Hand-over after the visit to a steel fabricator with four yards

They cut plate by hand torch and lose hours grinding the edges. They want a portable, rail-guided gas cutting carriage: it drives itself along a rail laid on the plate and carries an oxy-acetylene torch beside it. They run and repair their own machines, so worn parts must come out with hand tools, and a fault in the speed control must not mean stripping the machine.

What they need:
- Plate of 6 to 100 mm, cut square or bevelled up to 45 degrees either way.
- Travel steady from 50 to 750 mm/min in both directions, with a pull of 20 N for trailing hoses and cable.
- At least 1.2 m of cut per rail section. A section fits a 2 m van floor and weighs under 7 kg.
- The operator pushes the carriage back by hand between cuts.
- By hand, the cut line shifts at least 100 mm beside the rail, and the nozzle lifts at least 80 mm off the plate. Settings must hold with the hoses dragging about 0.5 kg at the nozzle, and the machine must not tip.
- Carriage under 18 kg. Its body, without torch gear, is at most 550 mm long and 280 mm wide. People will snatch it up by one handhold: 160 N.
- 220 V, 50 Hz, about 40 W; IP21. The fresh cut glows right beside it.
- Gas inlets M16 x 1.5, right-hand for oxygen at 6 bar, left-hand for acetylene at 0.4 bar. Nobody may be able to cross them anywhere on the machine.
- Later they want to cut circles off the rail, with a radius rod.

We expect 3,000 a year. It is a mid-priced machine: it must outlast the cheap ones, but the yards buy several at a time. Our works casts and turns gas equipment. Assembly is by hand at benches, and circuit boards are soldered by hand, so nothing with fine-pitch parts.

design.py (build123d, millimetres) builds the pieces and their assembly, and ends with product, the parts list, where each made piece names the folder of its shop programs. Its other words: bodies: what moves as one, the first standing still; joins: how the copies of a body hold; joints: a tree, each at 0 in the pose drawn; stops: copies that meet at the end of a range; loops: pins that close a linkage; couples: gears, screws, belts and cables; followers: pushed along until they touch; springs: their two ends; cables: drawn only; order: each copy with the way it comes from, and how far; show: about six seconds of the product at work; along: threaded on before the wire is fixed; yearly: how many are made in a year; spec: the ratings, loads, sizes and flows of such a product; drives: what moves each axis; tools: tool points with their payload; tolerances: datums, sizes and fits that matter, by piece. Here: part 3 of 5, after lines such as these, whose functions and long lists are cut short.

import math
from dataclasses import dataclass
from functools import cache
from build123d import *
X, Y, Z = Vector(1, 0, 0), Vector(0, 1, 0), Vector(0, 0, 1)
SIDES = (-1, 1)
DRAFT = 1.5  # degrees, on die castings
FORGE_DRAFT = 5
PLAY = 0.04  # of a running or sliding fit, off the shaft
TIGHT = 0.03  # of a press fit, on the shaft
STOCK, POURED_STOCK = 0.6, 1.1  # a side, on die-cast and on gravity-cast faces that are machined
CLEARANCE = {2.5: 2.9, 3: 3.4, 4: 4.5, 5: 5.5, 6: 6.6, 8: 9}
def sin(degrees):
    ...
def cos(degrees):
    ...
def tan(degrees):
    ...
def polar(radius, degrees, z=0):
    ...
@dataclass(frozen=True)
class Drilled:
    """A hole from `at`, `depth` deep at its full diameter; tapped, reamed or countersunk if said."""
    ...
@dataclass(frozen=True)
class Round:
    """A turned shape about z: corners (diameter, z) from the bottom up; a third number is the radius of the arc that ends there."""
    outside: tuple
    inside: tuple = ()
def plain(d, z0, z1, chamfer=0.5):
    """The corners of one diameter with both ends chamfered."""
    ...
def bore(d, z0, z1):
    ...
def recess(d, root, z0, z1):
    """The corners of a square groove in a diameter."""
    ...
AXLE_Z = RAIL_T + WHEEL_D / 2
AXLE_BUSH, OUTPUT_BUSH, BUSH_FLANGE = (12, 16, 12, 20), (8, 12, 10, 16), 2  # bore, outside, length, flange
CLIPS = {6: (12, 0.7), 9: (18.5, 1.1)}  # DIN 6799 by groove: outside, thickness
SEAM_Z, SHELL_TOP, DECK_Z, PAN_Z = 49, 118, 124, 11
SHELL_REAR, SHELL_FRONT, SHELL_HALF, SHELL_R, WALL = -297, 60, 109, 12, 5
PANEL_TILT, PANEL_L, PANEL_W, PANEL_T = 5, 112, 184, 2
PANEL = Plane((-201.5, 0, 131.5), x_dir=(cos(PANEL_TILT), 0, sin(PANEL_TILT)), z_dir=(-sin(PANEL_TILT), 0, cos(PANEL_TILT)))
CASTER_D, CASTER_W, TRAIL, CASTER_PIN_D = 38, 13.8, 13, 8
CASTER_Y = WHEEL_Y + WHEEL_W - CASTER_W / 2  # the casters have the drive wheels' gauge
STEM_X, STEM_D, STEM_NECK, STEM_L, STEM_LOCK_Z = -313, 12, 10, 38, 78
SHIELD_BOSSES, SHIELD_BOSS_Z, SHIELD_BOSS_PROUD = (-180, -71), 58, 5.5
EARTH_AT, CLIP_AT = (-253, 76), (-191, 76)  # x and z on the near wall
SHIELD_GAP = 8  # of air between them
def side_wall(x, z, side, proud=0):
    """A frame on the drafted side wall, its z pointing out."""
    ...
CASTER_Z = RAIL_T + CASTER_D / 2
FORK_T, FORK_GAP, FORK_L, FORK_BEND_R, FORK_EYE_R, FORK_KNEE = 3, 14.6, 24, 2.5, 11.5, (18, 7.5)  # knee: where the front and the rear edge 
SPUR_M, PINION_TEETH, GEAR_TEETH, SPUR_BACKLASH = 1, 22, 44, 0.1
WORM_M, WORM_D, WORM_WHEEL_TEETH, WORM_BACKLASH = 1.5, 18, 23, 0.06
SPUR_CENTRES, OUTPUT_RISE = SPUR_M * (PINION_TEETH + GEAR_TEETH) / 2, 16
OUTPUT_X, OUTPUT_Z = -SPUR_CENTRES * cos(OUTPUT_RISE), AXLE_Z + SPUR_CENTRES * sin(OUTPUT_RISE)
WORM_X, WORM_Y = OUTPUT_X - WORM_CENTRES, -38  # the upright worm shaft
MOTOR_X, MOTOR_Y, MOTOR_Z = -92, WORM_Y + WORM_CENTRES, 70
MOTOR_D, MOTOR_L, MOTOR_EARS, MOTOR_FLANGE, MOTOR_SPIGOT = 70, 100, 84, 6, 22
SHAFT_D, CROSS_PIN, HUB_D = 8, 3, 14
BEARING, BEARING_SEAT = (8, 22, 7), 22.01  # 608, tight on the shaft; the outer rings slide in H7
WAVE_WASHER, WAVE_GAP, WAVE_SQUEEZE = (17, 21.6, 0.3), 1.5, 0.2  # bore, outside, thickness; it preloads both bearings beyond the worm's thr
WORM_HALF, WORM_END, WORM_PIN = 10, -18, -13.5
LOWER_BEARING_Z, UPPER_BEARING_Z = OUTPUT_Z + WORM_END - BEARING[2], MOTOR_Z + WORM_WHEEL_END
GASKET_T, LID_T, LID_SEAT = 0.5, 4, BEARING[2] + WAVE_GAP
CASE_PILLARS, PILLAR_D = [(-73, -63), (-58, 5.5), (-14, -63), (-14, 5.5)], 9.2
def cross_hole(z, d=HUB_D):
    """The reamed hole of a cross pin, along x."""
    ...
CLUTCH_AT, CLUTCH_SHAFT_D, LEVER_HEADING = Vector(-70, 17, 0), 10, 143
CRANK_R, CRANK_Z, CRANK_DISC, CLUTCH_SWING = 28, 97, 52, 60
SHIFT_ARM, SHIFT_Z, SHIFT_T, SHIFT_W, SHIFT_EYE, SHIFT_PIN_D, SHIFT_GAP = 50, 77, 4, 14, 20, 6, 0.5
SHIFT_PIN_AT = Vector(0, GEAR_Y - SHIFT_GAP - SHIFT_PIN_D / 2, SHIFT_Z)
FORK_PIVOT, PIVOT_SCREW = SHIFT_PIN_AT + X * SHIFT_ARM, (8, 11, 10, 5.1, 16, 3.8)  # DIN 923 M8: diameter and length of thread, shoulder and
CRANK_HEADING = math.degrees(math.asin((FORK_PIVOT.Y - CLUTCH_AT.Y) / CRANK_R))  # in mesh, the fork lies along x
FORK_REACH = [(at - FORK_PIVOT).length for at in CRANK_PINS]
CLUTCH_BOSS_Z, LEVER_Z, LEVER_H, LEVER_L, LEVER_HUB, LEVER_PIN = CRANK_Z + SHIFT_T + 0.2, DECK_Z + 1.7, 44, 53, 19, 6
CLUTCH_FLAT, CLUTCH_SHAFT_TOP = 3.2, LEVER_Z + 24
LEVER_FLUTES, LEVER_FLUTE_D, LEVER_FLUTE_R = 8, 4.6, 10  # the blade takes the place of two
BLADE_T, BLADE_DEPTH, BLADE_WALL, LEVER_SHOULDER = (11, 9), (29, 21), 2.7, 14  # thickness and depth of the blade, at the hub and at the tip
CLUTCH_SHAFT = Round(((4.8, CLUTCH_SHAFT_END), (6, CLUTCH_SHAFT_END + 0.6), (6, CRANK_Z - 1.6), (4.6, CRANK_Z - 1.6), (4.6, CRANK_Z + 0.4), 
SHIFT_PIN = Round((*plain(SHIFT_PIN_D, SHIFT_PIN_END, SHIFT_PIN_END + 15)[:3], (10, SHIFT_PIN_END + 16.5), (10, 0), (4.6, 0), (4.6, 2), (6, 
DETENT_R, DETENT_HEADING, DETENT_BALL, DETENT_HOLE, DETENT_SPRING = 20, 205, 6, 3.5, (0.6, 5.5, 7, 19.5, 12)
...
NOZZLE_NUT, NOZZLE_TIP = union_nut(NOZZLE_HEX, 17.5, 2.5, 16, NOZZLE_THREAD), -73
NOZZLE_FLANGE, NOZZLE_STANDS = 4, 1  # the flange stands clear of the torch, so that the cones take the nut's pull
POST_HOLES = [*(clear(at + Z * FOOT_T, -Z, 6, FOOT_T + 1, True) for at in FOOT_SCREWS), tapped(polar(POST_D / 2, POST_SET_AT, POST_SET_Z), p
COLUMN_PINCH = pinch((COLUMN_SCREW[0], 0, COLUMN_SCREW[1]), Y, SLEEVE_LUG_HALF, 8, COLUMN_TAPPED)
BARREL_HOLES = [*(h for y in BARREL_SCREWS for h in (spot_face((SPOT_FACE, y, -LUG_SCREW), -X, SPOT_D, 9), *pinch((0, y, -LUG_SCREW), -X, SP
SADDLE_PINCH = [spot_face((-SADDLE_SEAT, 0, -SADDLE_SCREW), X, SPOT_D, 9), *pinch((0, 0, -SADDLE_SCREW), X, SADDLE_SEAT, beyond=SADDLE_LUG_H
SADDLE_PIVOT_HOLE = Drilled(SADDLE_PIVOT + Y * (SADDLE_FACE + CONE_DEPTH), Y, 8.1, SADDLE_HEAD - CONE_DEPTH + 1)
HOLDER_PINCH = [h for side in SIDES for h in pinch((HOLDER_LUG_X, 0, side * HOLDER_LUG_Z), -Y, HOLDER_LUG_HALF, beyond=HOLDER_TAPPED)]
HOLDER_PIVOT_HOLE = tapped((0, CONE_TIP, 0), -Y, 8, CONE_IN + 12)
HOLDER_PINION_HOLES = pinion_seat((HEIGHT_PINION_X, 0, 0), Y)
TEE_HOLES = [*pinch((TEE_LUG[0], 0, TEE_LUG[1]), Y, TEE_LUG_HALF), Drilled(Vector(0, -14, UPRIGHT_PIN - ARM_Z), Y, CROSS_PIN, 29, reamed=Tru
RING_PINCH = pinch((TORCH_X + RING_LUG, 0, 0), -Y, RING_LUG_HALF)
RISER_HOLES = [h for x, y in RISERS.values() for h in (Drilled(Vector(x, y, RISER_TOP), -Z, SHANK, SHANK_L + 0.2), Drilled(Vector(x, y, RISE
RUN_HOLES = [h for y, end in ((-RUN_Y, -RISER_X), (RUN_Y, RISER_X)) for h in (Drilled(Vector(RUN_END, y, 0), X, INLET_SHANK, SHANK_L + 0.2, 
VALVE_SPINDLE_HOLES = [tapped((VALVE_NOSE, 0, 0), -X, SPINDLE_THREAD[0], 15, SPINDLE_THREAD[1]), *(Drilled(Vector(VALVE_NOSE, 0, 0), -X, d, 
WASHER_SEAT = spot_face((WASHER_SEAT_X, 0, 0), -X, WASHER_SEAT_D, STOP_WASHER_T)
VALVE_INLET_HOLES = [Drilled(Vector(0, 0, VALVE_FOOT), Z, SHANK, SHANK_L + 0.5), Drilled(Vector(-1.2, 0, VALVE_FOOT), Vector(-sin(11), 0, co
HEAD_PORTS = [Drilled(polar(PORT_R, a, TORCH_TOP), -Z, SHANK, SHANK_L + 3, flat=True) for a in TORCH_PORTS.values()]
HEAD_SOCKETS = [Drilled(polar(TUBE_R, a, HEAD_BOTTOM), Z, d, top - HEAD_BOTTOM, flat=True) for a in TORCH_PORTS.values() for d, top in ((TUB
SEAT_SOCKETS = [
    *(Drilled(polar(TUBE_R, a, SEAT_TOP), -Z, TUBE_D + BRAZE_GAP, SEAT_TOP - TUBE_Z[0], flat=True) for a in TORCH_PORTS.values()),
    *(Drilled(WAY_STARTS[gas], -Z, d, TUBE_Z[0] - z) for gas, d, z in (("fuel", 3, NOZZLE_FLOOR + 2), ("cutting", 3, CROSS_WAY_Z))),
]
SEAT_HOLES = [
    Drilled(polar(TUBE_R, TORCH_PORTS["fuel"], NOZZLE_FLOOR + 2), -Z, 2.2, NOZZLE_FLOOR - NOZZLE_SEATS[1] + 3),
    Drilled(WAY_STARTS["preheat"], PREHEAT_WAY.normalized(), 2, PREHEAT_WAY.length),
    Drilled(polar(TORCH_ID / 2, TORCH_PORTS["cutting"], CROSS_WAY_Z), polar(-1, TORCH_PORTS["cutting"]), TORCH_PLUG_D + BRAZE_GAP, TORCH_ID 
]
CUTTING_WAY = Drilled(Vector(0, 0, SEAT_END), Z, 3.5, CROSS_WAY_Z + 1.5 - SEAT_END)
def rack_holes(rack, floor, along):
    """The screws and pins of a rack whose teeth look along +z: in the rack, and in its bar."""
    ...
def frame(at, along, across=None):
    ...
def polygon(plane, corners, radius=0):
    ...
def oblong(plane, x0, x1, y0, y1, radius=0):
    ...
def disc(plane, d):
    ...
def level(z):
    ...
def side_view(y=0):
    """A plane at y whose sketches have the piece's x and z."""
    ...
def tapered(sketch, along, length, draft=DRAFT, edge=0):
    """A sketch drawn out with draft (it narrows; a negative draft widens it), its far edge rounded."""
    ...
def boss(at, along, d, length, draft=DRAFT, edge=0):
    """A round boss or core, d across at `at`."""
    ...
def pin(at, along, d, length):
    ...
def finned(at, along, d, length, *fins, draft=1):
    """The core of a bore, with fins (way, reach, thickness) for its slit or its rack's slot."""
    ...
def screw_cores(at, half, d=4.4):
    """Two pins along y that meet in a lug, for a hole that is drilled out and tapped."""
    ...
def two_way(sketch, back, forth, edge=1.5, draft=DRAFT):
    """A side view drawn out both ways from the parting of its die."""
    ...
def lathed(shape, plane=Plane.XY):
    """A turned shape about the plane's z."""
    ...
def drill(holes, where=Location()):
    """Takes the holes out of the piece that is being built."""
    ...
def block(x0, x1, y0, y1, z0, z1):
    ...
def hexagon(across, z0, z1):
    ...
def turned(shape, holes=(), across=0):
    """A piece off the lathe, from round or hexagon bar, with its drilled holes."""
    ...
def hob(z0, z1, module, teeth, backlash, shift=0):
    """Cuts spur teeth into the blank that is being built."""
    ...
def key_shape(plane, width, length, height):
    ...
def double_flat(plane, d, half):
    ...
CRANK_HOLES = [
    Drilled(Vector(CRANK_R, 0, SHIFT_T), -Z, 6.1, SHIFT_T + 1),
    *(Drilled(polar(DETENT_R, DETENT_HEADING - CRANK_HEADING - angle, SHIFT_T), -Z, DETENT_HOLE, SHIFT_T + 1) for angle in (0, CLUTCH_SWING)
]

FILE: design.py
def clutch_crank_blank():
    """About its shaft, its pin on x."""
    play = math.degrees(STOP_PLAY / DETENT_R)
    with BuildLine() as stop_way:
        CenterArc((0, 0), DETENT_R, FORK_STOP_HEADING - CRANK_HEADING - play, 2 * play - CLUTCH_SWING)
    with BuildSketch() as blank:
        Circle(CRANK_DISC / 2)
        SlotCenterPoint((CRANK_R / 2, 0), (CRANK_R, 0), SHIFT_W)
        fillet(blank.vertices().group_by(Axis.X)[-2], 2)
        SlotArc(stop_way.edge(), FORK_STOP_D + TIGHT + 2 * STOP_PLAY, mode=Mode.SUBTRACT)
        add(double_flat(Plane.XY, CLUTCH_SHAFT_D + 0.1, CLUTCH_FLAT + 0.05), mode=Mode.SUBTRACT)
    return blank.sketch


def make_clutch_crank():
    with BuildPart() as crank:
        extrude(clutch_crank_blank(), amount=SHIFT_T, dir=Z)
        drill(CRANK_HOLES)
    return crank.part


SHIFT_HOLES = [Drilled(Z * SHIFT_T, -Z, PIVOT_SCREW[2], SHIFT_T + 2, reamed=True), Drilled(Vector(SHIFT_ARM, 0, SHIFT_T), -Z, 6.1, SHIFT_T + 1)]


def clutch_fork_blank():
    """About its pivot; the crank's pin runs in the slot."""
    start, end = FORK_REACH[0] - 1, FORK_REACH[1] + 1
    with BuildSketch() as blank:
        Circle(SHIFT_EYE / 2)
        SlotCenterPoint((end / 2, 0), (end, 0), SHIFT_W)
        fillet(blank.vertices().group_by(Axis.X)[-2], 6)
        SlotCenterPoint(((start + end) / 2, 0), (end, 0), SHIFT_PIN_D + 0.2, mode=Mode.SUBTRACT)
    return blank.sketch


def make_clutch_fork():
    with BuildPart() as fork:
        extrude(clutch_fork_blank(), amount=SHIFT_T, dir=Z)
        drill(SHIFT_HOLES)
    return fork.part


CLUTCH_SHAFT_HOLE = cross_hole(LEVER_Z + LEVER_PIN, CLUTCH_SHAFT_D)
FLATS_HEADING = CRANK_HEADING - LEVER_HEADING - 90  # from the cross pin


def make_clutch_shaft():
    with BuildPart() as shaft:
        add(turned(CLUTCH_SHAFT, [CLUTCH_SHAFT_HOLE]))
        for side in SIDES:
            y0, y1 = sorted((side * CLUTCH_FLAT, side * 8))
            add(block(-8, 8, y0, y1, CRANK_Z, CRANK_Z + SHIFT_T).rotate(Axis.Z, FLATS_HEADING), mode=Mode.SUBTRACT)
    return shaft.part


def make_fork_pin():
    return turned(SHIFT_PIN)


def make_spring(size):
    wire, outside, _, _, fitted = size
    return turned(Round(bore(outside, 0, fitted), bore(outside - 2 * wire, 0, fitted)))


LEVER_PARTING, LEVER_NECK = LEVER_H - 2, 15
LEVER_HOLES = [Drilled(Vector(), Z, CLUTCH_SHAFT_D, CLUTCH_SHAFT_TOP - LEVER_Z + 1, reamed=True), Drilled(Vector(0, LEVER_NECK / 2, LEVER_PIN), -Y, CROSS_PIN, LEVER_NECK + 1, reamed=True)]


@cache
def cast_clutch_lever():
    root, tip = (thickness / 2 for thickness in BLADE_T)
    blade = polygon(level(LEVER_PARTING), ((0, -root), (LEVER_L, -tip), (LEVER_L, tip), (0, root)), 3)
    start, end = LEVER_HUB / 2 - 0.5, LEVER_L - 3.5
    hollow = polygon(level(LEVER_PARTING - BLADE_DEPTH[0]), ((start, BLADE_WALL - root), (end, BLADE_WALL - 0.2 - tip), (end, tip + 0.2 - BLADE_WALL), (start, root - BLADE_WALL)), 1.5)  # cored from below
    with BuildPart() as lever:
        add(tapered(blade, -Z, BLADE_DEPTH[0], 1))
        split(bisect_by=frame((LEVER_L, 0, LEVER_H - BLADE_DEPTH[1]), (BLADE_DEPTH[1] - BLADE_DEPTH[0], 0, LEVER_L)))
        add(tapered(blade, Z, LEVER_H - LEVER_PARTING, 5, 1.5))
        add(lathed(Round(((LEVER_NECK - 0.6, 0), (LEVER_NECK, LEVER_SHOULDER), (LEVER_HUB - 1, LEVER_SHOULDER + 0.5), (LEVER_HUB, LEVER_PARTING), (LEVER_HUB - 2, LEVER_H)))))
        add([boss(polar(LEVER_FLUTE_R, 360 * (k + 0.5) / LEVER_FLUTES, LEVER_SHOULDER), Z, LEVER_FLUTE_D, LEVER_PARTING - LEVER_SHOULDER - 1, 1) for k in range(1, LEVER_FLUTES - 1)], mode=Mode.SUBTRACT)
        add([boss((0, 0, 0), Z, CLUTCH_SHAFT_D - 1, LEVER_H - 4), tapered(hollow, Z, BLADE_DEPTH[0] - 2, 1)], mode=Mode.SUBTRACT)
    return lever.part


def make_clutch_lever():
    with BuildPart() as lever:
        add(cast_clutch_lever())
        drill(LEVER_HOLES)
    return lever.part


# ================================================================ column, bars and torch carrier


@cache
def cast_post():
    top = POST_TOP + STOCK
    outside = ((FOOT_D + 2 * STOCK + 0.4, -STOCK), (FOOT_D + 2 * STOCK, FOOT_T + STOCK), (POST_D + 2 * STOCK + 2, FOOT_T + STOCK), (POST_D + 2 * STOCK - 0.2, top))
    return turned(Round(outside, ((28, -STOCK), (25, POST_TOP - 20), (POST_BORE - 2 * STOCK, POST_TOP - 18), (POST_BORE - 2 * STOCK - 0.8, top))))


def make_post():
    with BuildPart() as post:
        add(cast_post())
        add(lathed(POST), mode=Mode.INTERSECT)
        add(pin((0, 0, POST_TOP - 20), Z, POST_BORE, 21), mode=Mode.SUBTRACT)
        drill(POST_HOLES)
    return post.part


IN_CLAMP = Pos(BAR_OFFSET, 0, 0) * LEANING


def rack_way(y0, y1):
    """The bore of the cross bar, the slot of its rack and the slit opposite."""
    return [pin((0, y0, 0), Y, BAR_D, y1 - y0), block(-RACK_SLOT / 2, RACK_SLOT / 2, y0, y1, 0, RACK_WAY), block(-SLIT / 2, SLIT / 2, y0, y1, -BAR_D - 10, 0)]


def barrel_cores(parting, back, forth, stock, *fins, slot=None):
    fins += ((Z, slot or RACK_WAY - stock, RACK_SLOT - 2 * stock),)
    return [finned((0, parting + way * length, 0), -way * Y, BAR_D - 2 * stock, length, *fins, draft=0.75) for way, length in ((-1, back), (1, forth))]


def column_cores():
    """The cores of the post's bore, from both ends."""
    middle = sum(SLEEVE_Z) / 2
    return [finned((0, 0, z), way * Z, POST_D - 2 * POURED_STOCK, abs(z - middle), (-X, -SLEEVE_LUG[0] - 3.5, FIN)) for z, way in zip(SLEEVE_Z, (1, -1))]

@cache
def cast_column_clamp():
    back, forth = CROSS_PINION_Y - BARREL_Y[0], BARREL_Y[1] - CROSS_PINION_Y
    reach, bottom, top = SLEEVE_LUG
    with BuildPart() as barrel:
        add(two_way(disc(side_view(CROSS_PINION_Y), BARREL_D), back, forth, draft=1))
        add(two_way(oblong(side_view(CROSS_PINION_Y), -LUG_TAPPED, LUG_HALF, -LUG_REACH, -10, 2), back - 1, forth - 1, 1, 1))
        add(lathed(Round(((10, -20), (HOUSING_D, -16), (HOUSING_D, HOUSING_FACE - 1), (HOUSING_D - 2, HOUSING_FACE))), frame((0, CROSS_PINION_Y, CROSS_PINION_Z), X)))
    with BuildPart() as clamp:
        add(lathed(Round(plain(SLEEVE_D, *SLEEVE_Z, 1.2))))
        add(two_way(oblong(side_view(), reach, -15, bottom, top, 7), LUG_HALF, LUG_HALF, 2))
        add(two_way(disc(side_view().shift_origin((COLUMN_SCREW[0], 0, COLUMN_SCREW[1])), 18), SLEEVE_LUG_HALF, COLUMN_TAPPED, 1))
        add(barrel.part.moved(IN_CLAMP))
        web = ((-2, -4), (12, -18), (PARTING_STEP + 2, -18), (PARTING_STEP + 2, 39.6), (-2, 11.6))
        with BuildPart() as filling:
            add(tapered(polygon(side_view(), web), Y, CROSS_PINION_Y))
            split(bisect_by=frame((PARTING_STEP - 0.6, 0, 0), (cos(DRAFT), -sin(DRAFT), 0)), keep=Keep.BOTTOM)
            split(bisect_by=level(SLEEVE_Z[1] - 0.8), keep=Keep.BOTTOM)
        add(filling.part)
        add([*column_cores(), *(core.moved(IN_CLAMP) for core in barrel_cores(CROSS_PINION_Y, back, forth, POURED_STOCK))], mode=Mode.SUBTRACT)
    return clamp.part


def make_column_clamp():
    with BuildPart() as clamp:
        add(cast_column_clamp())
        add([pin((0, 0, SLEEVE_Z[0]), Z, POST_D, 70), block(SLEEVE_LUG[0] - 1, 0, -SLIT / 2, SLIT / 2, *SLEEVE_Z)], mode=Mode.SUBTRACT)
        add([way.moved(IN_CLAMP) for way in rack_way(*BARREL_Y)], mode=Mode.SUBTRACT)
        drill(COLUMN_PINCH)
        drill(BARREL_HOLES, IN_CLAMP)
    return clamp.part


def rack_gaps(rack):
    """The middles of a rack's gaps; one lies at 0."""
    first, last = (round(place / RACK_PITCH) for place in rack["gaps"])
    return [k * RACK_PITCH for k in range(first, last + 1)]


def make_rack(rack):
    """Along y, its back on z = 0."""
    top, half, start, end = rack["height"], RACK_PITCH / 4 + FEED_BACKLASH / 2, rack["start"], rack["start"] + rack["length"]
    mouth, floor, root = half + FEED_M * tan(20), half - 1.25 * FEED_M * tan(20), top - 2.25 * FEED_M
    teeth = [corner for y in rack_gaps(rack) for corner in ((y - mouth, top), (y - floor, root), (y + floor, root), (y + mouth, top))]
    with BuildPart() as piece:
        extrude(polygon(Plane.YZ, ((start, 0), (start, top), *teeth, (end, top), (end, 0))), amount=RACK_W / 2, both=True)
        drill(rack_holes(rack, 0, Y)[0])
    return piece.part


def make_cross_rack():
    return make_rack(CROSS_RACK)


def make_height_rack():
    return make_rack(HEIGHT_RACK)


def rack_seat(rack, floor):
    """The groove of a rack in a bar along y."""
    return key_shape(frame((0, rack["start"] + rack["length"] / 2, floor), Z, Y), RACK_W, rack["length"] + RACK_W, 5)


def make_cross_bar():
    with BuildPart() as bar:
        add(lathed(CROSS_BAR, frame((0, 0, 0), Y, X)))
        add(rack_seat(CROSS_RACK, CROSS_RACK_FLOOR), mode=Mode.SUBTRACT)
        drill(rack_holes(CROSS_RACK, CROSS_RACK_FLOOR, Y)[1])
    return bar.part


UPRIGHT_HOLE = Drilled(Vector(TEE_SOCKET / 2, UPRIGHT_PIN, 0), -X, CROSS_PIN, TEE_SOCKET + 1, reamed=True)


def make_upright():
    """Along y, its rack's groove toward z."""
    with BuildPart() as bar:
        add(lathed(UPRIGHT, frame((0, 0, 0), Y, X)))
        add(rack_seat(HEIGHT_RACK, HEIGHT_RACK_FLOOR), mode=Mode.SUBTRACT)
        drill([*rack_holes(HEIGHT_RACK, HEIGHT_RACK_FLOOR, Y)[1], UPRIGHT_HOLE])
    return bar.part


def make_feed_pinion():
    with BuildPart() as pinion:
        add(turned(FEED_PINION, [cross_hole(FEED_PIN, SHAFT_D)]))
        hob(-FEED_HALF, FEED_HALF, FEED_M, FEED_TEETH, FEED_BACKLASH, FEED_SHIFT)
    return pinion.part


def make_pinion_bush():
    return turned(GLAND, across=GLAND_HEX)


KNOB_HOLES = [Drilled(Vector(0, 0, KNOB_START), Z, SHAFT_D, 16, reamed=True), cross_hole(FEED_PIN, KNOB_HUB)]


@cache
def cast_feed_knob(d, face):
    rim = face - KNOB_RIM
    with BuildPart() as knob:
        add([pin((0, 0, rim), Z, d, KNOB_LAND), boss((0, 0, rim + KNOB_LAND), Z, d, KNOB_RIM - KNOB_LAND, 3, 2)])
        for k in range(KNOB_FLUTES):
            add(boss(polar(d / 2 + 5.3, 360 * (k + 0.5) / KNOB_FLUTES, rim), Z, 12, KNOB_RIM, -3), mode=Mode.SUBTRACT)
        add(boss((0, 0, rim), Z, d - 8, KNOB_RIM - 3, 4, 2), mode=Mode.SUBTRACT)
        add(boss((0, 0, KNOB_START), Z, KNOB_HUB - 0.4, face - KNOB_START - 1, -1))
        add(boss((0, 0, KNOB_START), Z, SHAFT_D - 1, face - KNOB_START - 7, 1), mode=Mode.SUBTRACT)
    return knob.part


def make_feed_knob(size):
    with BuildPart() as knob:
        add(cast_feed_knob(*size))
        drill(KNOB_HOLES)
    return knob.part


def make_cross_knob():
    return make_feed_knob(CROSS_KNOB)


def make_height_knob():
    return make_feed_knob(HEIGHT_KNOB)


def make_lever_screw():
    return turned(LEVER_SCREW, [LEVER_SCREW_HOLE])


def make_lever_handle():
    return turned(LEVER_HANDLE)


def make_short_lever_handle():
    return turned(SHORT_HANDLE)


def ring_pocket(at, along, depth):
    """Cores out an ear round its screw."""
    return lathed(Round(((EAR_D - 7, -1), (EAR_D - 8.6, depth)), ((14.4, -1), (16, depth))), frame(at, along))


SADDLE_PARTING = SADDLE_FACE + 8


@cache
def cast_saddle():
    view, back, forth = side_view(SADDLE_PARTING), SADDLE_HALF + SADDLE_PARTING, SADDLE_HALF - SADDLE_PARTING
    head = Location((SADDLE_PIVOT.X, SADDLE_PIVOT.Z))
    heading = math.degrees(math.atan2(SADDLE_PIVOT.Z, SADDLE_PIVOT.X))
    with BuildSketch(view) as neck:
        Rectangle(SADDLE_PIVOT.length, 25, rotation=heading, align=(Align.MIN, Align.CENTER))
    with BuildSketch(view) as ear:
        with Locations(head):
            Circle(EAR_D / 2)
    with BuildSketch(side_view(SADDLE_PARTING + 10)) as pocket:
        with Locations(polar(26, heading)):
            Rectangle(29, 18, rotation=heading)
        Circle(SADDLE_D / 2, mode=Mode.SUBTRACT)
        fillet(pocket.vertices(), 2)
    cores = barrel_cores(SADDLE_PARTING, SADDLE_PARTING - HOOD_FRONT, forth, STOCK, (-Z, SADDLE_LUG_REACH - 3.5, FIN), slot=HOOD_TOP - HOOD_WALL)
    with BuildPart() as saddle:
        add(two_way(disc(view, SADDLE_D), back, forth))
        add(two_way(oblong(view, -HOOD_HALF, HOOD_HALF, 0, HOOD_TOP, 9), SADDLE_PARTING - HOOD_FRONT, forth - 0.5, 1))
        add(two_way(oblong(view, -SADDLE_LUG_HALF, SADDLE_LUG_HALF, -SADDLE_LUG_REACH, -10, 2), back - 1, forth - 1, 1, 1))
        add(two_way(neck.sketch, 7, 10, 2))
        add(two_way(ear.sketch, 8 + STOCK, SADDLE_HEAD - 8, 1))
        add([tapered(pocket.sketch, -Y, 13, 3), boss(SADDLE_PIVOT + Y * (SADDLE_FACE - STOCK), Y, EAR_D - 5, CONE_DEPTH, 10)], mode=Mode.SUBTRACT)
        add([ring_pocket(SADDLE_PIVOT + Y * SADDLE_FACE, Y, SADDLE_HEAD - 5), *screw_cores(SADDLE_PIVOT + Y * SADDLE_PARTING, SADDLE_HEAD - 8, 7.4), *cores], mode=Mode.SUBTRACT)
    return saddle.part


def make_saddle():
    with BuildPart() as saddle:
        add(cast_saddle())
        add(rack_way(HOOD_FRONT, SADDLE_HALF), mode=Mode.SUBTRACT)
        face = SADDLE_PIVOT + Y * SADDLE_FACE
        add([pin(face, -Y, EAR_D + 1, 2), boss(face, Y, CONE_D, CONE_DEPTH, CONE_ANGLE)], mode=Mode.SUBTRACT)
        drill([*SADDLE_PINCH, SADDLE_PIVOT_HOLE])
    return saddle.part


def holder_cores():
    return [boss((UPRIGHT_X, 0, way * HOLDER_HALF), -way * Z, UPRIGHT_D - 2 * STOCK, HOLDER_HALF, 1) for way in SIDES]


@cache
def cast_holder():
    view = side_view()
    with BuildPart() as holder:
        add(lathed(Round(plain(HOLDER_D, -HOLDER_HALF, HOLDER_HALF, 1)), frame((UPRIGHT_X, 0, 0), Z)))
        add(two_way(disc(view, EAR_D), -EAR_FRONT, CONE_TIP + STOCK, 1))
        add(two_way(polygon(view, ((0, -14), (UPRIGHT_X, -19), (UPRIGHT_X, 19), (0, 14))), 4.5, 4.5))
        add(two_way(oblong(view, UPRIGHT_X, HOLDER_LUG_X - 4.5, -HOLDER_HALF + 2.5, HOLDER_HALF - 2.5), 8, 8))
        for side in SIDES:
            add(two_way(disc(view.shift_origin((HOLDER_LUG_X, 0, side * HOLDER_LUG_Z)), HOLDER_LUG_D), HOLDER_TAPPED, HOLDER_LUG_HALF, 1))
        add(two_way(disc(view.shift_origin((HEIGHT_PINION_X, 0, 0)), HOUSING_D), HOUSING_FACE, HOUSING_BACK, 1))
        add([ring_pocket((0, CONE_TIP, 0), -Y, CONE_IN + 16), boss((HEIGHT_PINION_X, -HOUSING_FACE, 0), Y, 13.8, 19.5, 2), *holder_cores()], mode=Mode.SUBTRACT)
        add([boss((0, CONE_TIP + STOCK, 0), -Y, 6.2, CONE_IN + 15, 1.5), boss((HEIGHT_PINION_X, HOUSING_BACK, 0), -Y, FEED_PILOT - 0.7, 8, 2), *(core for side in SIDES for core in screw_cores((HOLDER_LUG_X, 0, side * HOLDER_LUG_Z), HOLDER_TAPPED, 4.6))], mode=Mode.SUBTRACT)
    return holder.part


def make_holder():
    with BuildPart() as holder:
        add(cast_holder())
        add([pin((UPRIGHT_X, 0, -HOLDER_HALF), Z, UPRIGHT_D, 2 * HOLDER_HALF), pin((0, CONE_TIP, 0), Y, EAR_D + 1, 2)], mode=Mode.SUBTRACT)
        cone = tuple((CONE_D - 2 * y * tan(CONE_ANGLE), y) for y in (-CONE_IN, CONE_IN))
        add(lathed(Round(bore(EAR_D + 2, -CONE_IN, CONE_IN), cone), frame((0, EAR_BACK, 0), Y)), mode=Mode.SUBTRACT)
        add(block(UPRIGHT_X, 80, -HOLDER_SLOT / 2, HOLDER_SLOT / 2, -HOLDER_HALF, HOLDER_HALF), mode=Mode.SUBTRACT)
        drill([*HOLDER_PINCH, HOLDER_PIVOT_HOLE, *HOLDER_PINION_HOLES])
    return holder.part


def tee_cores():
    middle = sum(TEE_X) / 2
    ends = [finned((x, 0, 0), way * X, SPIGOT_D - 2 * STOCK, abs(x - middle), (-Z, TEE_D / 2 - 2.5, FIN)) for x, way in zip(TEE_X, (1, -1))]
    return [*ends, boss((0, 0, TEE_TOP), -Z, TEE_SOCKET - 2 * STOCK, 9.5, 2)]


@cache
def cast_bevel_clamp():
    x, z = TEE_LUG
    with BuildPart() as clamp:
        add(lathed(Round(plain(TEE_D, *TEE_X, 1.5)), frame((0, 0, 0), X)))
        add(lathed(Round(((27, 0), (27, TEE_TOP - 1), (25, TEE_TOP)))))
        add(two_way(polygon(side_view(), ((x - 9.5, 0), (x - 8, z - 8.5), (x + 8, z - 8.5), (x + 9.5, 0)), 7), TEE_LUG_HALF, TEE_LUG_HALF, 1))
        add([*tee_cores(), *screw_cores((x, 0, z), TEE_LUG_HALF)], mode=Mode.SUBTRACT)
    return clamp.part


def make_bevel_clamp():
    with BuildPart() as clamp:
        add(cast_bevel_clamp())
        add([pin((TEE_X[0], 0, 0), X, SPIGOT_D, 50), pin((0, 0, TEE_TOP), -Z, TEE_SOCKET, 10.3)], mode=Mode.SUBTRACT)
        add(block(*TEE_X, -SLIT / 2, SLIT / 2, -40, 0), mode=Mode.SUBTRACT)
        cutter, depth = DIAL_NOTCH
        add(key_shape(frame((TEE_X[1], 0, TEE_D / 2 - depth), Z, X), cutter, 2 * INDEX_L + cutter, 1), mode=Mode.SUBTRACT)
        drill(TEE_HOLES)
    return clamp.part


def arm_cores():
    ends = [finned((TORCH_X, 0, way * RING_HALF), -way * Z, TORCH_D - 2 * STOCK, RING_HALF, (X, RING_LUG - 4.5, FIN), draft=DRAFT) for way in SIDES]
    return [*ends, boss((SPIGOT_END, 0, 0), X, 15.4, 73, 0.75)]


@cache
def cast_torch_arm():
    with BuildPart() as arm:
        spigot = SPIGOT_D + 2 * STOCK
        add(lathed(Round(((spigot, SPIGOT_END), (spigot, SHOULDER_X - DIAL_T - 1), (DIAL_SEAT + 2 * STOCK, SHOULDER_X - DIAL_T - 0.4), (DIAL_SEAT + 2 * STOCK, SHOULDER_X - 1), (SHANK_D - 0.2, SHOULDER_X - 0.3), (SHANK_D - 0.2, TORCH_X - 10))), frame((0, 0, 0), X)))
        ring = ((RING_D - 2, -RING_HALF), (RING_D, 1 - RING_HALF), (RING_D, 7), (RING_D - 2, 8), (RING_D - 2, RING_HALF - 0.8), (RING_D - 3.6, RING_HALF))
        add(lathed(Round(ring), frame((TORCH_X, 0, 0), Z, Y)))
        add(two_way(oblong(side_view(), TORCH_X + 5, TORCH_X + RING_LUG + 9.5, -9.5, 9.5, 9), RING_LUG_HALF, RING_LUG_HALF, 1))
        add([*arm_cores(), *screw_cores((TORCH_X + RING_LUG, 0, 0), RING_LUG_HALF)], mode=Mode.SUBTRACT)
    return arm.part


def make_torch_arm():
    with BuildPart() as arm:
        add(cast_torch_arm())
        stock = Round(bore(40, SPIGOT_END, SHOULDER_X), ARM_SPIGOT)
        add([lathed(stock, frame((0, 0, 0), X)), pin((TORCH_X, 0, -RING_HALF), Z, TORCH_D, 2 * RING_HALF)], mode=Mode.SUBTRACT)
        add(block(TORCH_X, 130, -SLIT / 2, SLIT / 2, -RING_HALF, RING_HALF), mode=Mode.SUBTRACT)
        add(block(STOP_X - STOP_D / 2 - 0.1, STOP_X + STOP_D / 2 + 0.1, STOP_FLOOR, 15, -15, 15), mode=Mode.SUBTRACT)
        drill(RING_PINCH)
    return arm.part


def make_dial():
    with BuildPart() as dial:
        add(lathed(DIAL))
        cutter, depth = DIAL_NOTCH
        for angle in DIAL_TICKS:
            add(pin(polar(DIAL_D / 2 + cutter / 2 - depth, angle), Z, cutter, DIAL_T), mode=Mode.SUBTRACT)
    return dial.part


# ================================================================ gas


def forged_bar(at, along, d, z0, z1):
    """A round arm that lies in the dies' parting, with domed ends."""
    return lathed(Round(((0, z0), (d * 0.7, z0 + d * 0.1), (d, z0 + d * 0.4, d * 0.45), (d, z1 - d * 0.4), (d * 0.7, z1 - d * 0.1, d * 0.45), (0, z1))), frame(at, along))


@cache
def forge_distributor():
    with BuildPart() as body:
        for y, end in ((-RUN_Y, 2), (RUN_Y, RISER_X + 9)):
            add(forged_bar((0, y, 0), X, RUN_D, RUN_END - 4, end))
        add([boss((0, 0, 0), Z, BASE_D + 3.6, 5, FORGE_DRAFT, 2.5), boss((0, 0, 0), -Z, BASE_D + 3.6, STOCK - BASE_BOTTOM, FORGE_DRAFT)])
        add([tapered(oblong(Plane.XY, -RISER_X - 5, 0, -RUN_Y, RUN_Y), way * Z, 4.5, FORGE_DRAFT, 1.5) for way in SIDES])
        add(boss((0, 0, BASE_BOTTOM), -Z, POST_BORE + 3.6, BASE_BOTTOM - SPIGOT_BOTTOM, FORGE_DRAFT))
        add([boss((x, y, 0), Z, 15.6, RISER_TOP + STOCK, FORGE_DRAFT) for x, y in RISERS.values()])
    return body.part


DISTRIBUTOR_SPIGOT = ((POST_BORE - 1.6, SPIGOT_BOTTOM), (POST_BORE - PLAY, SPIGOT_BOTTOM + 0.8), (POST_BORE - PLAY, BASE_BOTTOM))


def make_distributor():
    with BuildPart() as body:
        add(forge_distributor())
        add(lathed(Round(bore(50, SPIGOT_BOTTOM, BASE_BOTTOM), DISTRIBUTOR_SPIGOT)), mode=Mode.SUBTRACT)
        add([block(-50, 50, -50, 50, RISER_TOP, 20), block(-50, RUN_END, -50, 50, -20, 20)], mode=Mode.SUBTRACT)
        drill(RISER_HOLES + RUN_HOLES)
    return body.part


@cache
def forge_valve_body():
    with BuildPart() as body:
        add(forged_bar((0, 0, 0), X, VALVE_D, VALVE_BACK, VALVE_NOSE + 3))
        add(forged_bar((0, 0, 0), Z, VALVE_STEM_D, VALVE_FOOT - 3, VALVE_TOP + 3))
    return body.part


@cache
def make_valve_body():
    with BuildPart() as body:
        add(forge_valve_body())
        for end, along in ((VALVE_OUTLET, Z), (VALVE_BONNET, X)):
            start, top = end.outside[0][1], end.outside[-1][1]
            with BuildPart() as chips:
                add(pin(along * start, along, VALVE_D + 1, 20))
                add(lathed(Round(end.outside), frame((0, 0, 0), along)), mode=Mode.SUBTRACT)
            add(chips.part, mode=Mode.SUBTRACT)
        add([lathed(Round(VALVE_OUTLET.inside)), block(-10, 10, -10, 10, VALVE_FOOT - 5, VALVE_FOOT)], mode=Mode.SUBTRACT)
        drill([*VALVE_SPINDLE_HOLES, WASHER_SEAT, *VALVE_INLET_HOLES])
    return body.part


def make_fuel_valve_body():
    """Its outlet's thread is left-handed."""
    return make_valve_body()


def make_spindle():
    with BuildPart() as spindle:
        add(lathed(SPINDLE))
        with BuildSketch(level(KNOB_SEAT)):
            Circle(SPINDLE_D)
            Rectangle(SPINDLE_SQUARE, SPINDLE_SQUARE, mode=Mode.SUBTRACT)
        extrude(amount=KNOB_HUB_L, mode=Mode.SUBTRACT)
    return spindle.part


def make_valve_knob():
    """A cup that opens away from the valve."""
    with BuildPart() as knob:
        for across, depth, edge, mode in ((VALVE_KNOB_AF, VALVE_KNOB_L, 1.5, Mode.ADD), (VALVE_KNOB_AF - 2 * VALVE_KNOB_WALL, VALVE_KNOB_L - VALVE_KNOB_WALL, 1, Mode.SUBTRACT)):
            corners = [polar(across / 2 / cos(30), 60 * k) for k in range(6)]
            add(tapered(polygon(level(VALVE_KNOB_L), corners, across / 7), -Z, depth, edge=edge), mode=mode)
        add(boss((0, 0, KNOB_HUB_L), -Z, 10.5, KNOB_HUB_L - 1, -2))
        with BuildSketch():
            Circle((SPINDLE_D + 0.1) / 2)
            Rectangle(SPINDLE_SQUARE + 0.1, SPINDLE_SQUARE + 0.1, mode=Mode.INTERSECT)
        extrude(amount=KNOB_HUB_L, mode=Mode.SUBTRACT)
    return knob.part


def make_nut(shape, across, thread, depth):
    with BuildPart() as nut:
        add(turned(shape, across=across))
        add(pin((0, 0, 0), Z, thread[0], depth), mode=Mode.SUBTRACT)
    return nut.part


def make_union_nut():
    return make_nut(UNION_NUT, UNION_HEX, UNION, UNION_ON + TAP_OVER)


def make_fuel_union_nut():
    return make_nut(FUEL_UNION_NUT, UNION_HEX, UNION, UNION_ON + TAP_OVER)


def make_gland_nut():
    return make_nut(GLAND_NUT, BONNET_HEX, BONNET, UNION_ON + TAP_OVER)


def make_oxygen_nut():
    return make_nut(INLET_NUT, INLET_HEX, INLET, INLET_ON + TAP_OVER)


def make_fuel_nut():
    return make_nut(FUEL_NUT, INLET_HEX, INLET, INLET_ON + TAP_OVER)


NOZZLE_ON = 11


def make_nozzle_nut():
    return make_nut(NOZZLE_NUT, NOZZLE_HEX, NOZZLE_THREAD, NOZZLE_ON + TAP_OVER)


def make_riser_nipple():
    return turned(RISER_NIPPLE)


def make_torch_nipple():
    return turned(TORCH_NIPPLE)


def make_fuel_riser_nipple():
    return turned(RISER_NIPPLE)


def make_fuel_torch_nipple():
    return turned(TORCH_NIPPLE)


def make_oxygen_nipple():
    return turned(INLET_NIPPLE)


def make_fuel_nipple():
    return turned(INLET_NIPPLE)


def make_inlet_tail():
    return turned(INLET_TAIL)


def make_hose_tail():
    return turned(HOSE_TAIL)


def make_valve_tail():
    return turned(VALVE_TAIL)


def make_ferrule():
    return turned(FERRULE)


def make_packing():
    return turned(PACKING)


def make_stop_washer():
    return turned(STOP_WASHER)


def make_torch_head():
    with BuildPart() as head:
        add(turned(TORCH_HEAD, HEAD_PORTS + HEAD_SOCKETS))
        add([pin(at, Z, FLUTE_D, TORCH_TOP - COLLAR_Z) for at in FLUTE_PLACES], mode=Mode.SUBTRACT)
    return head.part


def make_torch_barrel():
    return turned(Round(bore(TORCH_D, BARREL_END, COLLAR_Z), bore(TORCH_ID, BARREL_END, COLLAR_Z)), [WEEP_HOLE])


def make_torch_plug():
    return turned(Round(bore(TORCH_PLUG_D, *TORCH_PLUG_R)))


def make_torch_tube():
    return turned(Round(bore(TUBE_D, *TUBE_Z), bore(TUBE_D - 2, *TUBE_Z)))


def make_torch_seat():
    with BuildPart() as piece:
        add(turned(TORCH_SEAT, [*SEAT_SOCKETS, *SEAT_HOLES, CUTTING_WAY]))
        add(lathed(Round(SEAT_BORE)), mode=Mode.SUBTRACT)
    return piece.part


# ================================================================ bought parts

HEADS = {"ISO4762": {4: (7, 4), 5: (8.5, 5), 6: (10, 6)}, "ISO7380": {4: (7.6, 2.2), 6: (10.5, 3.3)}, "ISO7045": {2.5: (5, 2.1), 3: (5.6, 2.4), 4: (8, 3.1), 5: (9.5, 3.7), 6: (12, 4.6)}}
NUTS = {"ISO4032 M3": (3, 5.5, 2.4), "ISO4032 M5": (5, 8, 4.7), "ISO4035 M8x0.75": (8, 13, 4)}
LOCK_NUTS = {3: (5.5, 2.4, 4), 6: (10, 5.2, 7)}  # across the flats, height of the hexagon, height in all


@cache
def make_screw(standard, d, length):
    tip = ((0.78 * d, -length), (d, 0.11 * d - length))
    if standard == "ISO10642":
        head, top = ((d, -0.62 * d), (2.24 * d, 0)), 0
    elif standard == "ISO4026":
        head, top = ((d, 0),), 0
    else:
        across, top = HEADS[standard][d]
        crown = {"ISO4762": ((across, 0.9 * top), (0.9 * across, top)), "ISO7380": ((across, 0.15 * top), (0.4 * across, top, 0.7 * across)), "ISO7045": ((across, 0.4 * top), (0.6 * across, top, 0.3 * across))}
        head = ((d, 0), (across, 0), *crown[standard])
    with BuildPart() as screw:
        add(lathed(Round((*tip, *head))))
        if standard == "ISO7045":
            add([block(-a * d, a * d, -b * d, b * d, 0.35 * top, top) for a, b in ((0.5, 0.11), (0.11, 0.5))], mode=Mode.SUBTRACT)
        else:
            add(hexagon(d * (0.8 if standard == "ISO4762" else 0.55), top - 0.4 * d, top), mode=Mode.SUBTRACT)
    return screw.part


@cache
def make_hex_nut(name):
    d, across, height = NUTS[name]
    corners = across / cos(30) + 0.1
    return turned(Round(((across - 0.1, 0), (corners, 0.07 * across), (corners, height - 0.07 * across), (across - 0.1, height)), bore(d, 0, height)), across=across)


@cache
def make_lock_nut(d):
    """ISO 10511, with its nylon insert."""
    across, height, top = LOCK_NUTS[d]
    corners = across / cos(30) + 0.1
    hexagonal = ((across - 0.1, 0), (corners, 0.06 * across), (corners, height - 0.06 * across), (across - 0.1, height))
    return turned(Round((*hexagonal, (0.94 * across, height), (0.8 * across, top)), bore(d, 0, top)), across=across)


@cache
def make_ring(inside, outside, height):
    return turned(Round(bore(outside, 0, height), bore(inside, 0, height)))


@cache
def make_dowel(d, length):
    return turned(Round(plain(d, 0, length, d / 10)))


@cache
def make_grooved_pin(d, length):
    return turned(Round(plain(d + TIGHT, 0, length, d / 10)))


def ball_race(land, play):
    width = BEARING[2]
    return ((land, 0), *recess(land, 11.5 + play, (width - 3 + play) / 2, (width + 3 - play) / 2), (land, width))

@cache
def make_inner_ring():
    return turned(Round(ball_race(12.5, 0), bore(BEARING[0], 0, BEARING[2])))


@cache
def make_outer_ring():
    return turned(Round(bore(BEARING[1], 0, BEARING[2]), ball_race(12.9, PLAY)))


def make_pivot_screw():
    """DIN 923, from the end of its shoulder."""
    d, length, shoulder, grip, head, height = PIVOT_SCREW
    with BuildPart() as screw:
        add(lathed(Round((*plain(d, -length, 0, 0.8)[:2], (d, 0), *bore(shoulder - PLAY, 0, grip), (head, grip), *plain(head, grip, grip + height)[2:]))))
        add(block(-head, head, -1, 1, grip + height / 2, grip + height), mode=Mode.SUBTRACT)
    return screw.part


def make_wave_washer():
    inside, outside, thickness = WAVE_WASHER
    crest = WAVE_GAP + WAVE_SQUEEZE - thickness
    with BuildPart() as washer:
        with BuildSketch(Plane.XZ):
            with BuildLine():
                for z in (0, thickness):
                    ThreePointArc((-outside / 2, z), (0, crest + z), (outside / 2, z))
                for side in SIDES:
                    Line((side * outside / 2, 0), (side * outside / 2, thickness))
            make_face()
        extrude(amount=outside, both=True)
        add(make_ring(inside, outside - 0.02, 2 * WAVE_GAP), mode=Mode.INTERSECT)
    return washer.part


@cache
def make_e_clip(groove):
    outside, thickness = CLIPS[groove]
    with BuildPart() as clip:
        add(make_ring(groove, outside, thickness))
        add(block(0, outside, -0.42 * groove, 0.42 * groove, 0, thickness), mode=Mode.SUBTRACT)
    return clip.part


def make_ball(d):
    with BuildPart() as ball:
        Sphere(d / 2)
    return ball.part


@cache
def make_bush(size):
    """Flanged sintered bronze, ISO 2795; the flange stands on z = 0."""
    inside, outside, length, flange = size
    foot = BUSH_FLANGE - length
    return turned(Round(((outside - 0.8, foot), (outside + TIGHT, foot + 0.6), (outside + TIGHT, 0), (flange, 0), (flange, BUSH_FLANGE)), bore(inside, foot, BUSH_FLANGE)))


@cache
def make_key(size):
    width, length = size
    return key_shape(Plane.XY, width, length, width)


WING_SCREW_L, LONG_WING_SCREW_L, SADDLE_SCREW_L = 20, 25, 30


@cache
def make_wing_screw(length=WING_SCREW_L):
    """DIN 316 M6."""
    with BuildPart() as screw:
        add(lathed(Round(((4.8, -length), (6, 0.6 - length), (6, 0), (12, 0), (9.5, 7.5)))))
        with BuildSketch(Plane.XZ):
            for side in SIDES:
                with Locations((side * 10.5, 10.5)):
                    Circle(5.5)
                add(polygon(Plane.XY, ((side * 3, 1), (side * 5.6, 1), (side * 13.6, 6), (side * 7, 14.5), (side * 3, 7))[::side]))
        extrude(amount=1.1, both=True)
    return screw.part


MOTOR_SHAFT = WORM_X + WORM_HALF - MOTOR_X
MOTOR_TERMINALS = [Vector(side * 8, 18, -MOTOR_FLANGE - MOTOR_L - 5) for side in SIDES]


def make_motor_case():
    """From its flange's face, the shaft along z."""
    back = -MOTOR_FLANGE - MOTOR_L
    with BuildPart() as case:
        add(lathed(Round(((30, back), (MOTOR_D - 6, back), (MOTOR_D, back + 3), (MOTOR_D, -MOTOR_FLANGE - 3), (MOTOR_D - 6, -MOTOR_FLANGE), (MOTOR_SPIGOT - PLAY, -MOTOR_FLANGE), (MOTOR_SPIGOT - PLAY, 2.6), (MOTOR_SPIGOT - 1, 3)))))
        with BuildSketch():
            SlotCenterToCenter(MOTOR_EARS, 14)
            Ellipse(MOTOR_EARS / 2, 14.5)
            with Locations(*((side * MOTOR_EARS / 2, 0) for side in SIDES)):
                Circle(CLEARANCE[5] / 2, mode=Mode.SUBTRACT)
        extrude(amount=-MOTOR_FLANGE)
        add([block(at.X - 2.4, at.X + 2.4, at.Y - 0.4, at.Y + 0.4, at.Z, back) for at in MOTOR_TERMINALS])
        add([pin((0, 0, 3), -Z, SHAFT_D + PLAY, 100), pin((0, 0, -20), -Z, 40.6, 65.2)], mode=Mode.SUBTRACT)
    return case.part


def make_motor_rotor():
    armature = ((SHAFT_D, -96.9), (SHAFT_D, -85.1), (40, -85.1), (40, -20.1), (SHAFT_D, -20.1))
    return turned(Round((*armature, (SHAFT_D, MOTOR_SHAFT - 0.5), (SHAFT_D - 1, MOTOR_SHAFT))), [cross_hole(MOTOR_SHAFT - WORM_HALF + WORM_PIN, SHAFT_D)])


def lugs(places, z):
    return [block(x - 1.5, x + 1.5, y - 0.4, y + 0.4, z - 5, z) for x, y in places]


# The lugs of one pole lie in line with the toggle's throw, along x: the even ones are one pole, the odd ones the other
POWER_LUGS = [(x * 5, y * 5) for x in SIDES for y in SIDES]
DIRECTION_LUGS = [(x * 6.5, y * 5) for x in (-1, 0, 1) for y in SIDES]
SWITCH_DEPTH, SOCKET_DEPTH, POT_DEPTH, LAMP_DEPTH = 16, 18, 11, 16
SOCKET_LUGS, POT_LUGS, LAMP_LUGS = [(-7, -4), (7, -4), (0, 8)], [(-5, 6), (0, 6), (5, 6)], [(0, -2), (0, 2)]


def make_switch(terminals, lean):
    """Panel parts have the panel's underside at z = 0."""
    with BuildPart() as switch:
        add([block(-10, 10, -8.5, 8.5, -SWITCH_DEPTH, 0), pin((0, 0, 0), Z, 12, 14), *lugs(terminals, -SWITCH_DEPTH)])
        add(lathed(Round(((4, 0), (6, 12), (0, 15, 3.05))), frame((0, 0, 12), (sin(lean), 0, cos(lean)))))
    return switch.part


def make_switch_collar():
    return turned(Round(((18, 0), (18, 3), (15.5, 4.5), (15, 11), (13.5, 12)), bore(12, 0, 12)))


def make_socket():
    with BuildPart() as socket:
        add(lathed(Round(((27, -SOCKET_DEPTH), (27, -8), (30, -8), (30, PANEL_T), (50, PANEL_T), (50, PANEL_T + SOCKET_FLANGE - 0.5), (49, PANEL_T + SOCKET_FLANGE), (38, PANEL_T + SOCKET_FLANGE), (38, PANEL_T + 15)))))
        add([pin((0, 0, PANEL_T + 15), -Z, 24, 20), *(pin(at, Z, CLEARANCE[2.5], 10) for at in SOCKET_SCREWS)], mode=Mode.SUBTRACT)
        add([*lugs(SOCKET_LUGS, -SOCKET_DEPTH), *(pin((x, y, -4), Z, 3, 14) for x, y in SOCKET_LUGS)])
    return socket.part


def make_socket_nut():
    return turned(Round(plain(39, 0, 4, 0.6), bore(30, 0, 4)), across=35)


def make_socket_cap():
    """From the socket's mouth; the tab takes its keeper cord."""
    with BuildPart() as cap:
        add(lathed(Round(((43, -9), (43, -2.5), (46, -1.5), (46, 1.5), (42, 3.5)))))
        add(tapered(oblong(level(-1.5), -28, -15, -4, 4, 3), Z, 3, 0))
        add([pin(polar(23.3, 30 * k, -9), Z, 5, 6.4) for k in range(12)], mode=Mode.SUBTRACT)
        add(pin((0, 0, 0), -Z, 38, 9), mode=Mode.SUBTRACT)
    return cap.part


def make_pot_case():
    with BuildPart() as case:
        add([pin((0, 0, 0), -Z, 24, POT_DEPTH), pin((0, 0, 0), Z, 8, 8), pin(POT_TAB, Z, POT_TAB_D, PANEL_T - 0.2), *lugs(POT_LUGS, -POT_DEPTH)])
        add([pin((0, 0, 8), -Z, POT_SHAFT + 0.06, 13), pin((0, 0, -3), -Z, 16.4, 2.2)], mode=Mode.SUBTRACT)
    return case.part


def make_pot_shaft():
    top = SPEED_KNOB_Z + SPEED_KNOB_H - 2.2
    with BuildPart() as shaft:
        add([pin((0, 0, -5.1), Z, 16, 2), pin((0, 0, -4), Z, POT_SHAFT, top + 4)])
        add(block(POT_FLAT, 5, -5, 5, 9, top), mode=Mode.SUBTRACT)
    return shaft.part


def make_lamp():
    with BuildPart() as lamp:
        add(lathed(Round(((7, -LAMP_DEPTH), (7, -7), (8, -7), (8, PANEL_T), (11.5, PANEL_T), (11.5, PANEL_T + 3.5), (8, PANEL_T + 4), (0, PANEL_T + 8, 4)))))
        add(lugs(LAMP_LUGS, -LAMP_DEPTH))
    return lamp.part


def make_standoff():
    with BuildPart() as standoff:
        add([hexagon(5.5, -STANDOFF, 0), pin((0, 0, 0), Z, 3, 6)])
        add(pin((0, 0, -STANDOFF), Z, 3, 8), mode=Mode.SUBTRACT)
    return standoff.part


LUG_T, TAG_T, TAG_REACH, SERRATED_T = 0.8, 0.5, 29, 0.6
TAB_W, TAB_L, TAB_PLUG = 4.8, 9, (2.5, 17)  # DIN 46244; the plug's ends under the tag


@cache
def make_earth_lug(thread):
    with BuildPart() as lug:
        add([pin((0, 0, 0), Z, 1.9 * thread, LUG_T), block(0, 9, -2, 2, 0, LUG_T), pin((8, 0, 2), X, 4, 7)])
        add(pin((0, 0, 0), Z, thread + 0.3, 1), mode=Mode.SUBTRACT)
    return lug.part


def make_earth_tag():
    """Its end is bent down as a tab."""
    with BuildPart() as tag:
        with BuildSketch():
            Circle(19)
            Rectangle(TAG_REACH, TAB_W, align=(Align.MIN, Align.CENTER))
            Circle(15.1, mode=Mode.SUBTRACT)
        extrude(amount=TAG_T)
        add(block(TAG_REACH - TAG_T, TAG_REACH, -TAB_W / 2, TAB_W / 2, -TAB_L, 0))
    return tag.part


def make_earth_plug():
    top, bottom = (-z for z in TAB_PLUG)
    with BuildPart() as plug:
        add(block(TAG_REACH - 2, TAG_REACH + 1.5, -TAB_W / 2 - 1.2, TAB_W / 2 + 1.2, bottom, top))
        add(block(TAG_REACH - TAG_T + TIGHT, TAG_REACH - TIGHT, TIGHT - TAB_W / 2, TAB_W / 2 - TIGHT, -TAB_L, top), mode=Mode.SUBTRACT)
    return plug.part


CONTACTS, CONTACT_D, CONTACT_Z, MOTOR_SOCKET_Z, MOTOR_PLUG_TOP = [(0, k * CONTACT_PITCH) for k in (-1, 0, 1)], 1.2, (2, 8), (-6, 10), 18


def plug_form(play, top):
    """The motor plug's body, with the rib that keys it."""
    x, y = 2.7 + play, 1.5 * CONTACT_PITCH + play
    return [block(-x, x, -y, y, CONTACT_Z[0], top), block(0, x + 0.8, 1 - play, 3 + play, CONTACT_Z[0], top)]


def make_motor_socket():
    """Its flange stands on z = 0."""
    with BuildPart() as socket:
        add([block(-5, 5, -17, 17, 0, BOARD_T), block(-4.6, 4.6, -8, 8, *MOTOR_SOCKET_Z)])
        add([*plug_form(0.1, MOTOR_SOCKET_Z[1]), *(pin(at, Z, 3.2, BOARD_T) for at in MOTOR_SOCKET_HOLES)], mode=Mode.SUBTRACT)
        add([pin((x, y, 0), Z, CONTACT_D + TIGHT, CONTACT_Z[1]) for x, y in CONTACTS])
    return socket.part


def make_motor_plug():
    with BuildPart() as plug:
        add(plug_form(0, MOTOR_PLUG_TOP))
        add([pin((x, y, 0), Z, CONTACT_D, CONTACT_Z[1] + 1) for x, y in CONTACTS], mode=Mode.SUBTRACT)
    return plug.part


def make_cable_clip():
    with BuildPart() as clip:
        add([block(-4, 8, -4, 4, 0, 1.2), pin((10, -4, 4.6), Y, 9, 8)])
        add([pin((0, 0, 0), Z, 3.2, 2), pin((10, -4, 4.6), Y, 6.6, 8)], mode=Mode.SUBTRACT)
    return clip.part


def make_nozzle():
    """Three-seat nozzle-mixing tip: cutting oxygen down the middle, six flames round it."""
    foot, (fuel, preheat, top) = SEAT_END - NOZZLE_FLANGE, (z + NOZZLE_SEAT_L for z in NOZZLE_SEATS)
    starts = [nozzle_cone(z - NOZZLE_STANDS) for z in NOZZLE_SEATS]
    cones = (starts[0], nozzle_cone(fuel), (starts[1][0], fuel), starts[1], nozzle_cone(preheat), (starts[2][0], preheat), starts[2], nozzle_cone(top))
    with BuildPart() as nozzle:
        add(lathed(Round(((9, NOZZLE_TIP), (10, NOZZLE_TIP + 0.6), (15.4, foot - 4), (15.4, foot), *bore(19.5, foot, starts[0][1]), *cones), ((1.4, NOZZLE_TIP), (1.4, NOZZLE_TIP + 10), (3, NOZZLE_TIP + 14), (3, top)))))
        for k in range(6):
            mouth, mixer = polar(3.1, 60 * k, NOZZLE_TIP - 1), polar(4.2, 60 * k, foot)
            for start, end, d in ((polar(4.5, 60 * k, preheat + 0.5), mouth, 1.2), (polar(6.9, 60 * k, fuel + 0.4), mixer, 1.1)):
                add(pin(start, (end - start).normalized(), d, (end - start).length), mode=Mode.SUBTRACT)
    return nozzle.part


# ================================================================ places


def place(at, along=Z, across=None, spin=0):
    return frame(at, along, across).location * Rot(0, 0, spin)


def on_axle(y, side=1):
    return place((0, y, AXLE_Z), side * Y, Z)


def on_panel(at, z=0, spin=0):
    return PANEL.location * Pos(*at, z) * Rot(0, 0, spin)


def through(where, z, length):
    """A cross pin along x of `where`."""
    return where * place((-length / 2, 0, z), X)


def into(hole, where=Location(), lift=0):
    """A screw whose head bears `lift` over the mouth of a hole."""
    return where * place(hole.at - hole.along * lift, -hole.along)


def nearest(angle, step, aim):
    return angle + step * round((aim - angle) / step)


# Each wheel is turned so that a tooth stands in a gap of the wheel before it.
MESH_LINE = OUTPUT_RISE - 90
OUTPUT_SPIN = nearest(MESH_LINE + 180 + MESH_LINE * GEAR_TEETH / PINION_TEETH + 180 / PINION_TEETH, 360 / PINION_TEETH, 0)
WORM_SPIN = (180 - (OUTPUT_SPIN + 90) * WORM_WHEEL_TEETH) % 360
MOTOR_SPIN = (180 + (WORM_SPIN - 90) * WORM_WHEEL_TEETH) % 360
FEED_RADIUS = FEED_M * FEED_TEETH / 2
CROSS_SPIN = nearest(180 / FEED_TEETH - math.degrees(CROSS_PINION_Y / FEED_RADIUS), 360 / FEED_TEETH, -75)

OUTPUT = place((OUTPUT_X, 0, OUTPUT_Z), Y, Z, OUTPUT_SPIN)
WORM_AXIS = place((WORM_X, WORM_Y, 0), Z, X, WORM_SPIN)
MOTOR = place((MOTOR_X, MOTOR_Y, MOTOR_Z), X, -Y)
ROTOR = MOTOR * Rot(0, 0, MOTOR_SPIN)
CLUTCH = Pos(CLUTCH_AT) * Rot(0, 0, LEVER_HEADING + 90)
CRANK = Pos(CLUTCH_AT + Z * CRANK_Z) * Rot(0, 0, CRANK_HEADING)
FORK_PINS = [Pos(SHIFT_PIN_AT), CRANK * Pos(CRANK_R, 0, 0)]
CASTERS = [Pos(STEM_X, side * CASTER_Y, SEAM_Z) for side in SIDES]
CASTER_AXES = [place((STEM_X - TRAIL, side * CASTER_Y, CASTER_Z), -Y, X) for side in SIDES]
FORK_HALF = FORK_GAP / 2 + FORK_T
EARTH, CLIP = (side_wall(*at, -1).location for at in (EARTH_AT, CLIP_AT))
INSIDE = Pos(0, 0, -WALL) * Rot(180, 0, 0)
EARTH_LUG = EARTH * INSIDE * Pos(0, 0, SERRATED_T)
BOND_LUG = Pos(*CASE_PILLARS[0], UPPER_BEARING_Z + LID_T) * Rot(0, 0, 210)  # earths motor and lower body
SHIELD_WALL = side_wall(0, SHIELD_BOSS_Z, 1, SHIELD_BOSS_PROUD).location
BOARD, MOTOR_SOCKET, EARTH_TAG = Pos(BOARD_AT), Pos(MOTOR_SOCKET_AT), on_panel(SOCKET_AT, -TAG_T)
POST_FOOT = Pos(COLUMN_X, 0, DECK_Z)
SADDLE = BAR * Pos(0, SADDLE_Y, 0)
UPRIGHT_AXIS = HOLDER * place((UPRIGHT_X, 0, 0), X, Y)
CROSS_FEED = BAR * place((0, CROSS_PINION_Y, CROSS_PINION_Z), X, -Z)
HEIGHT_FEED = HOLDER * place((HEIGHT_PINION_X, 0, 0), -Y, -X)
FEEDS = [CROSS_FEED * Rot(0, 0, CROSS_SPIN), HEIGHT_FEED * Rot(0, 0, 180 / FEED_TEETH)]
LEVERS = [COLUMN * place((COLUMN_SCREW[0], -SLEEVE_LUG_HALF, COLUMN_SCREW[1]), -Y, -Z), HOLDER * place((0, EAR_BACK + SADDLE_HEAD, 0), Y, Vector(-sin(35), 0, cos(35)))]
WING_SCREWS = [
    *(place((STEM_X - STEM_NECK / 2 - WING_SCREW_L, side * CASTER_Y, STEM_LOCK_Z), -X, Z, 75) for side in SIDES),
    TEE * place((TEE_LUG[0], -TEE_LUG_HALF, TEE_LUG[1]), -Y, Z, 75),
    TORCH * place((RING_LUG, RING_LUG_HALF, 0), Y, Z, 35),
]
SLEEVED_SCREWS = [BAR * place((SPOT_FACE, BARREL_SCREWS[1], -LUG_SCREW), X, Z, 40), SADDLE * place((-SADDLE_SEAT, 0, -SADDLE_SCREW), -X, Z, -45)]  # a spacer lifts their wings over the barrel
LONG_WING_SCREWS = [SLEEVED_SCREWS[0] * Pos(0, 0, SHIELD_GAP), *(HOLDER * place((HOLDER_LUG_X, HOLDER_LUG_HALF, side * HOLDER_LUG_Z), Y, X) for side in SIDES)]

RISER_FEET = [MANIFOLD * Pos(x, y, RISER_TOP) for x, y in RISERS.values()]
RISER_SEATS = [foot * Pos(0, 0, RISER_H) for foot in RISER_FEET]
VALVES = [seat_ * Pos(0, 0, VALVE_RISE) * Rot(0, 0, heading) for seat_, heading in zip(RISER_SEATS, VALVE_HEADINGS.values())]
SPINDLES = [valve * place((0, 0, 0), X, Z) for valve in VALVES]
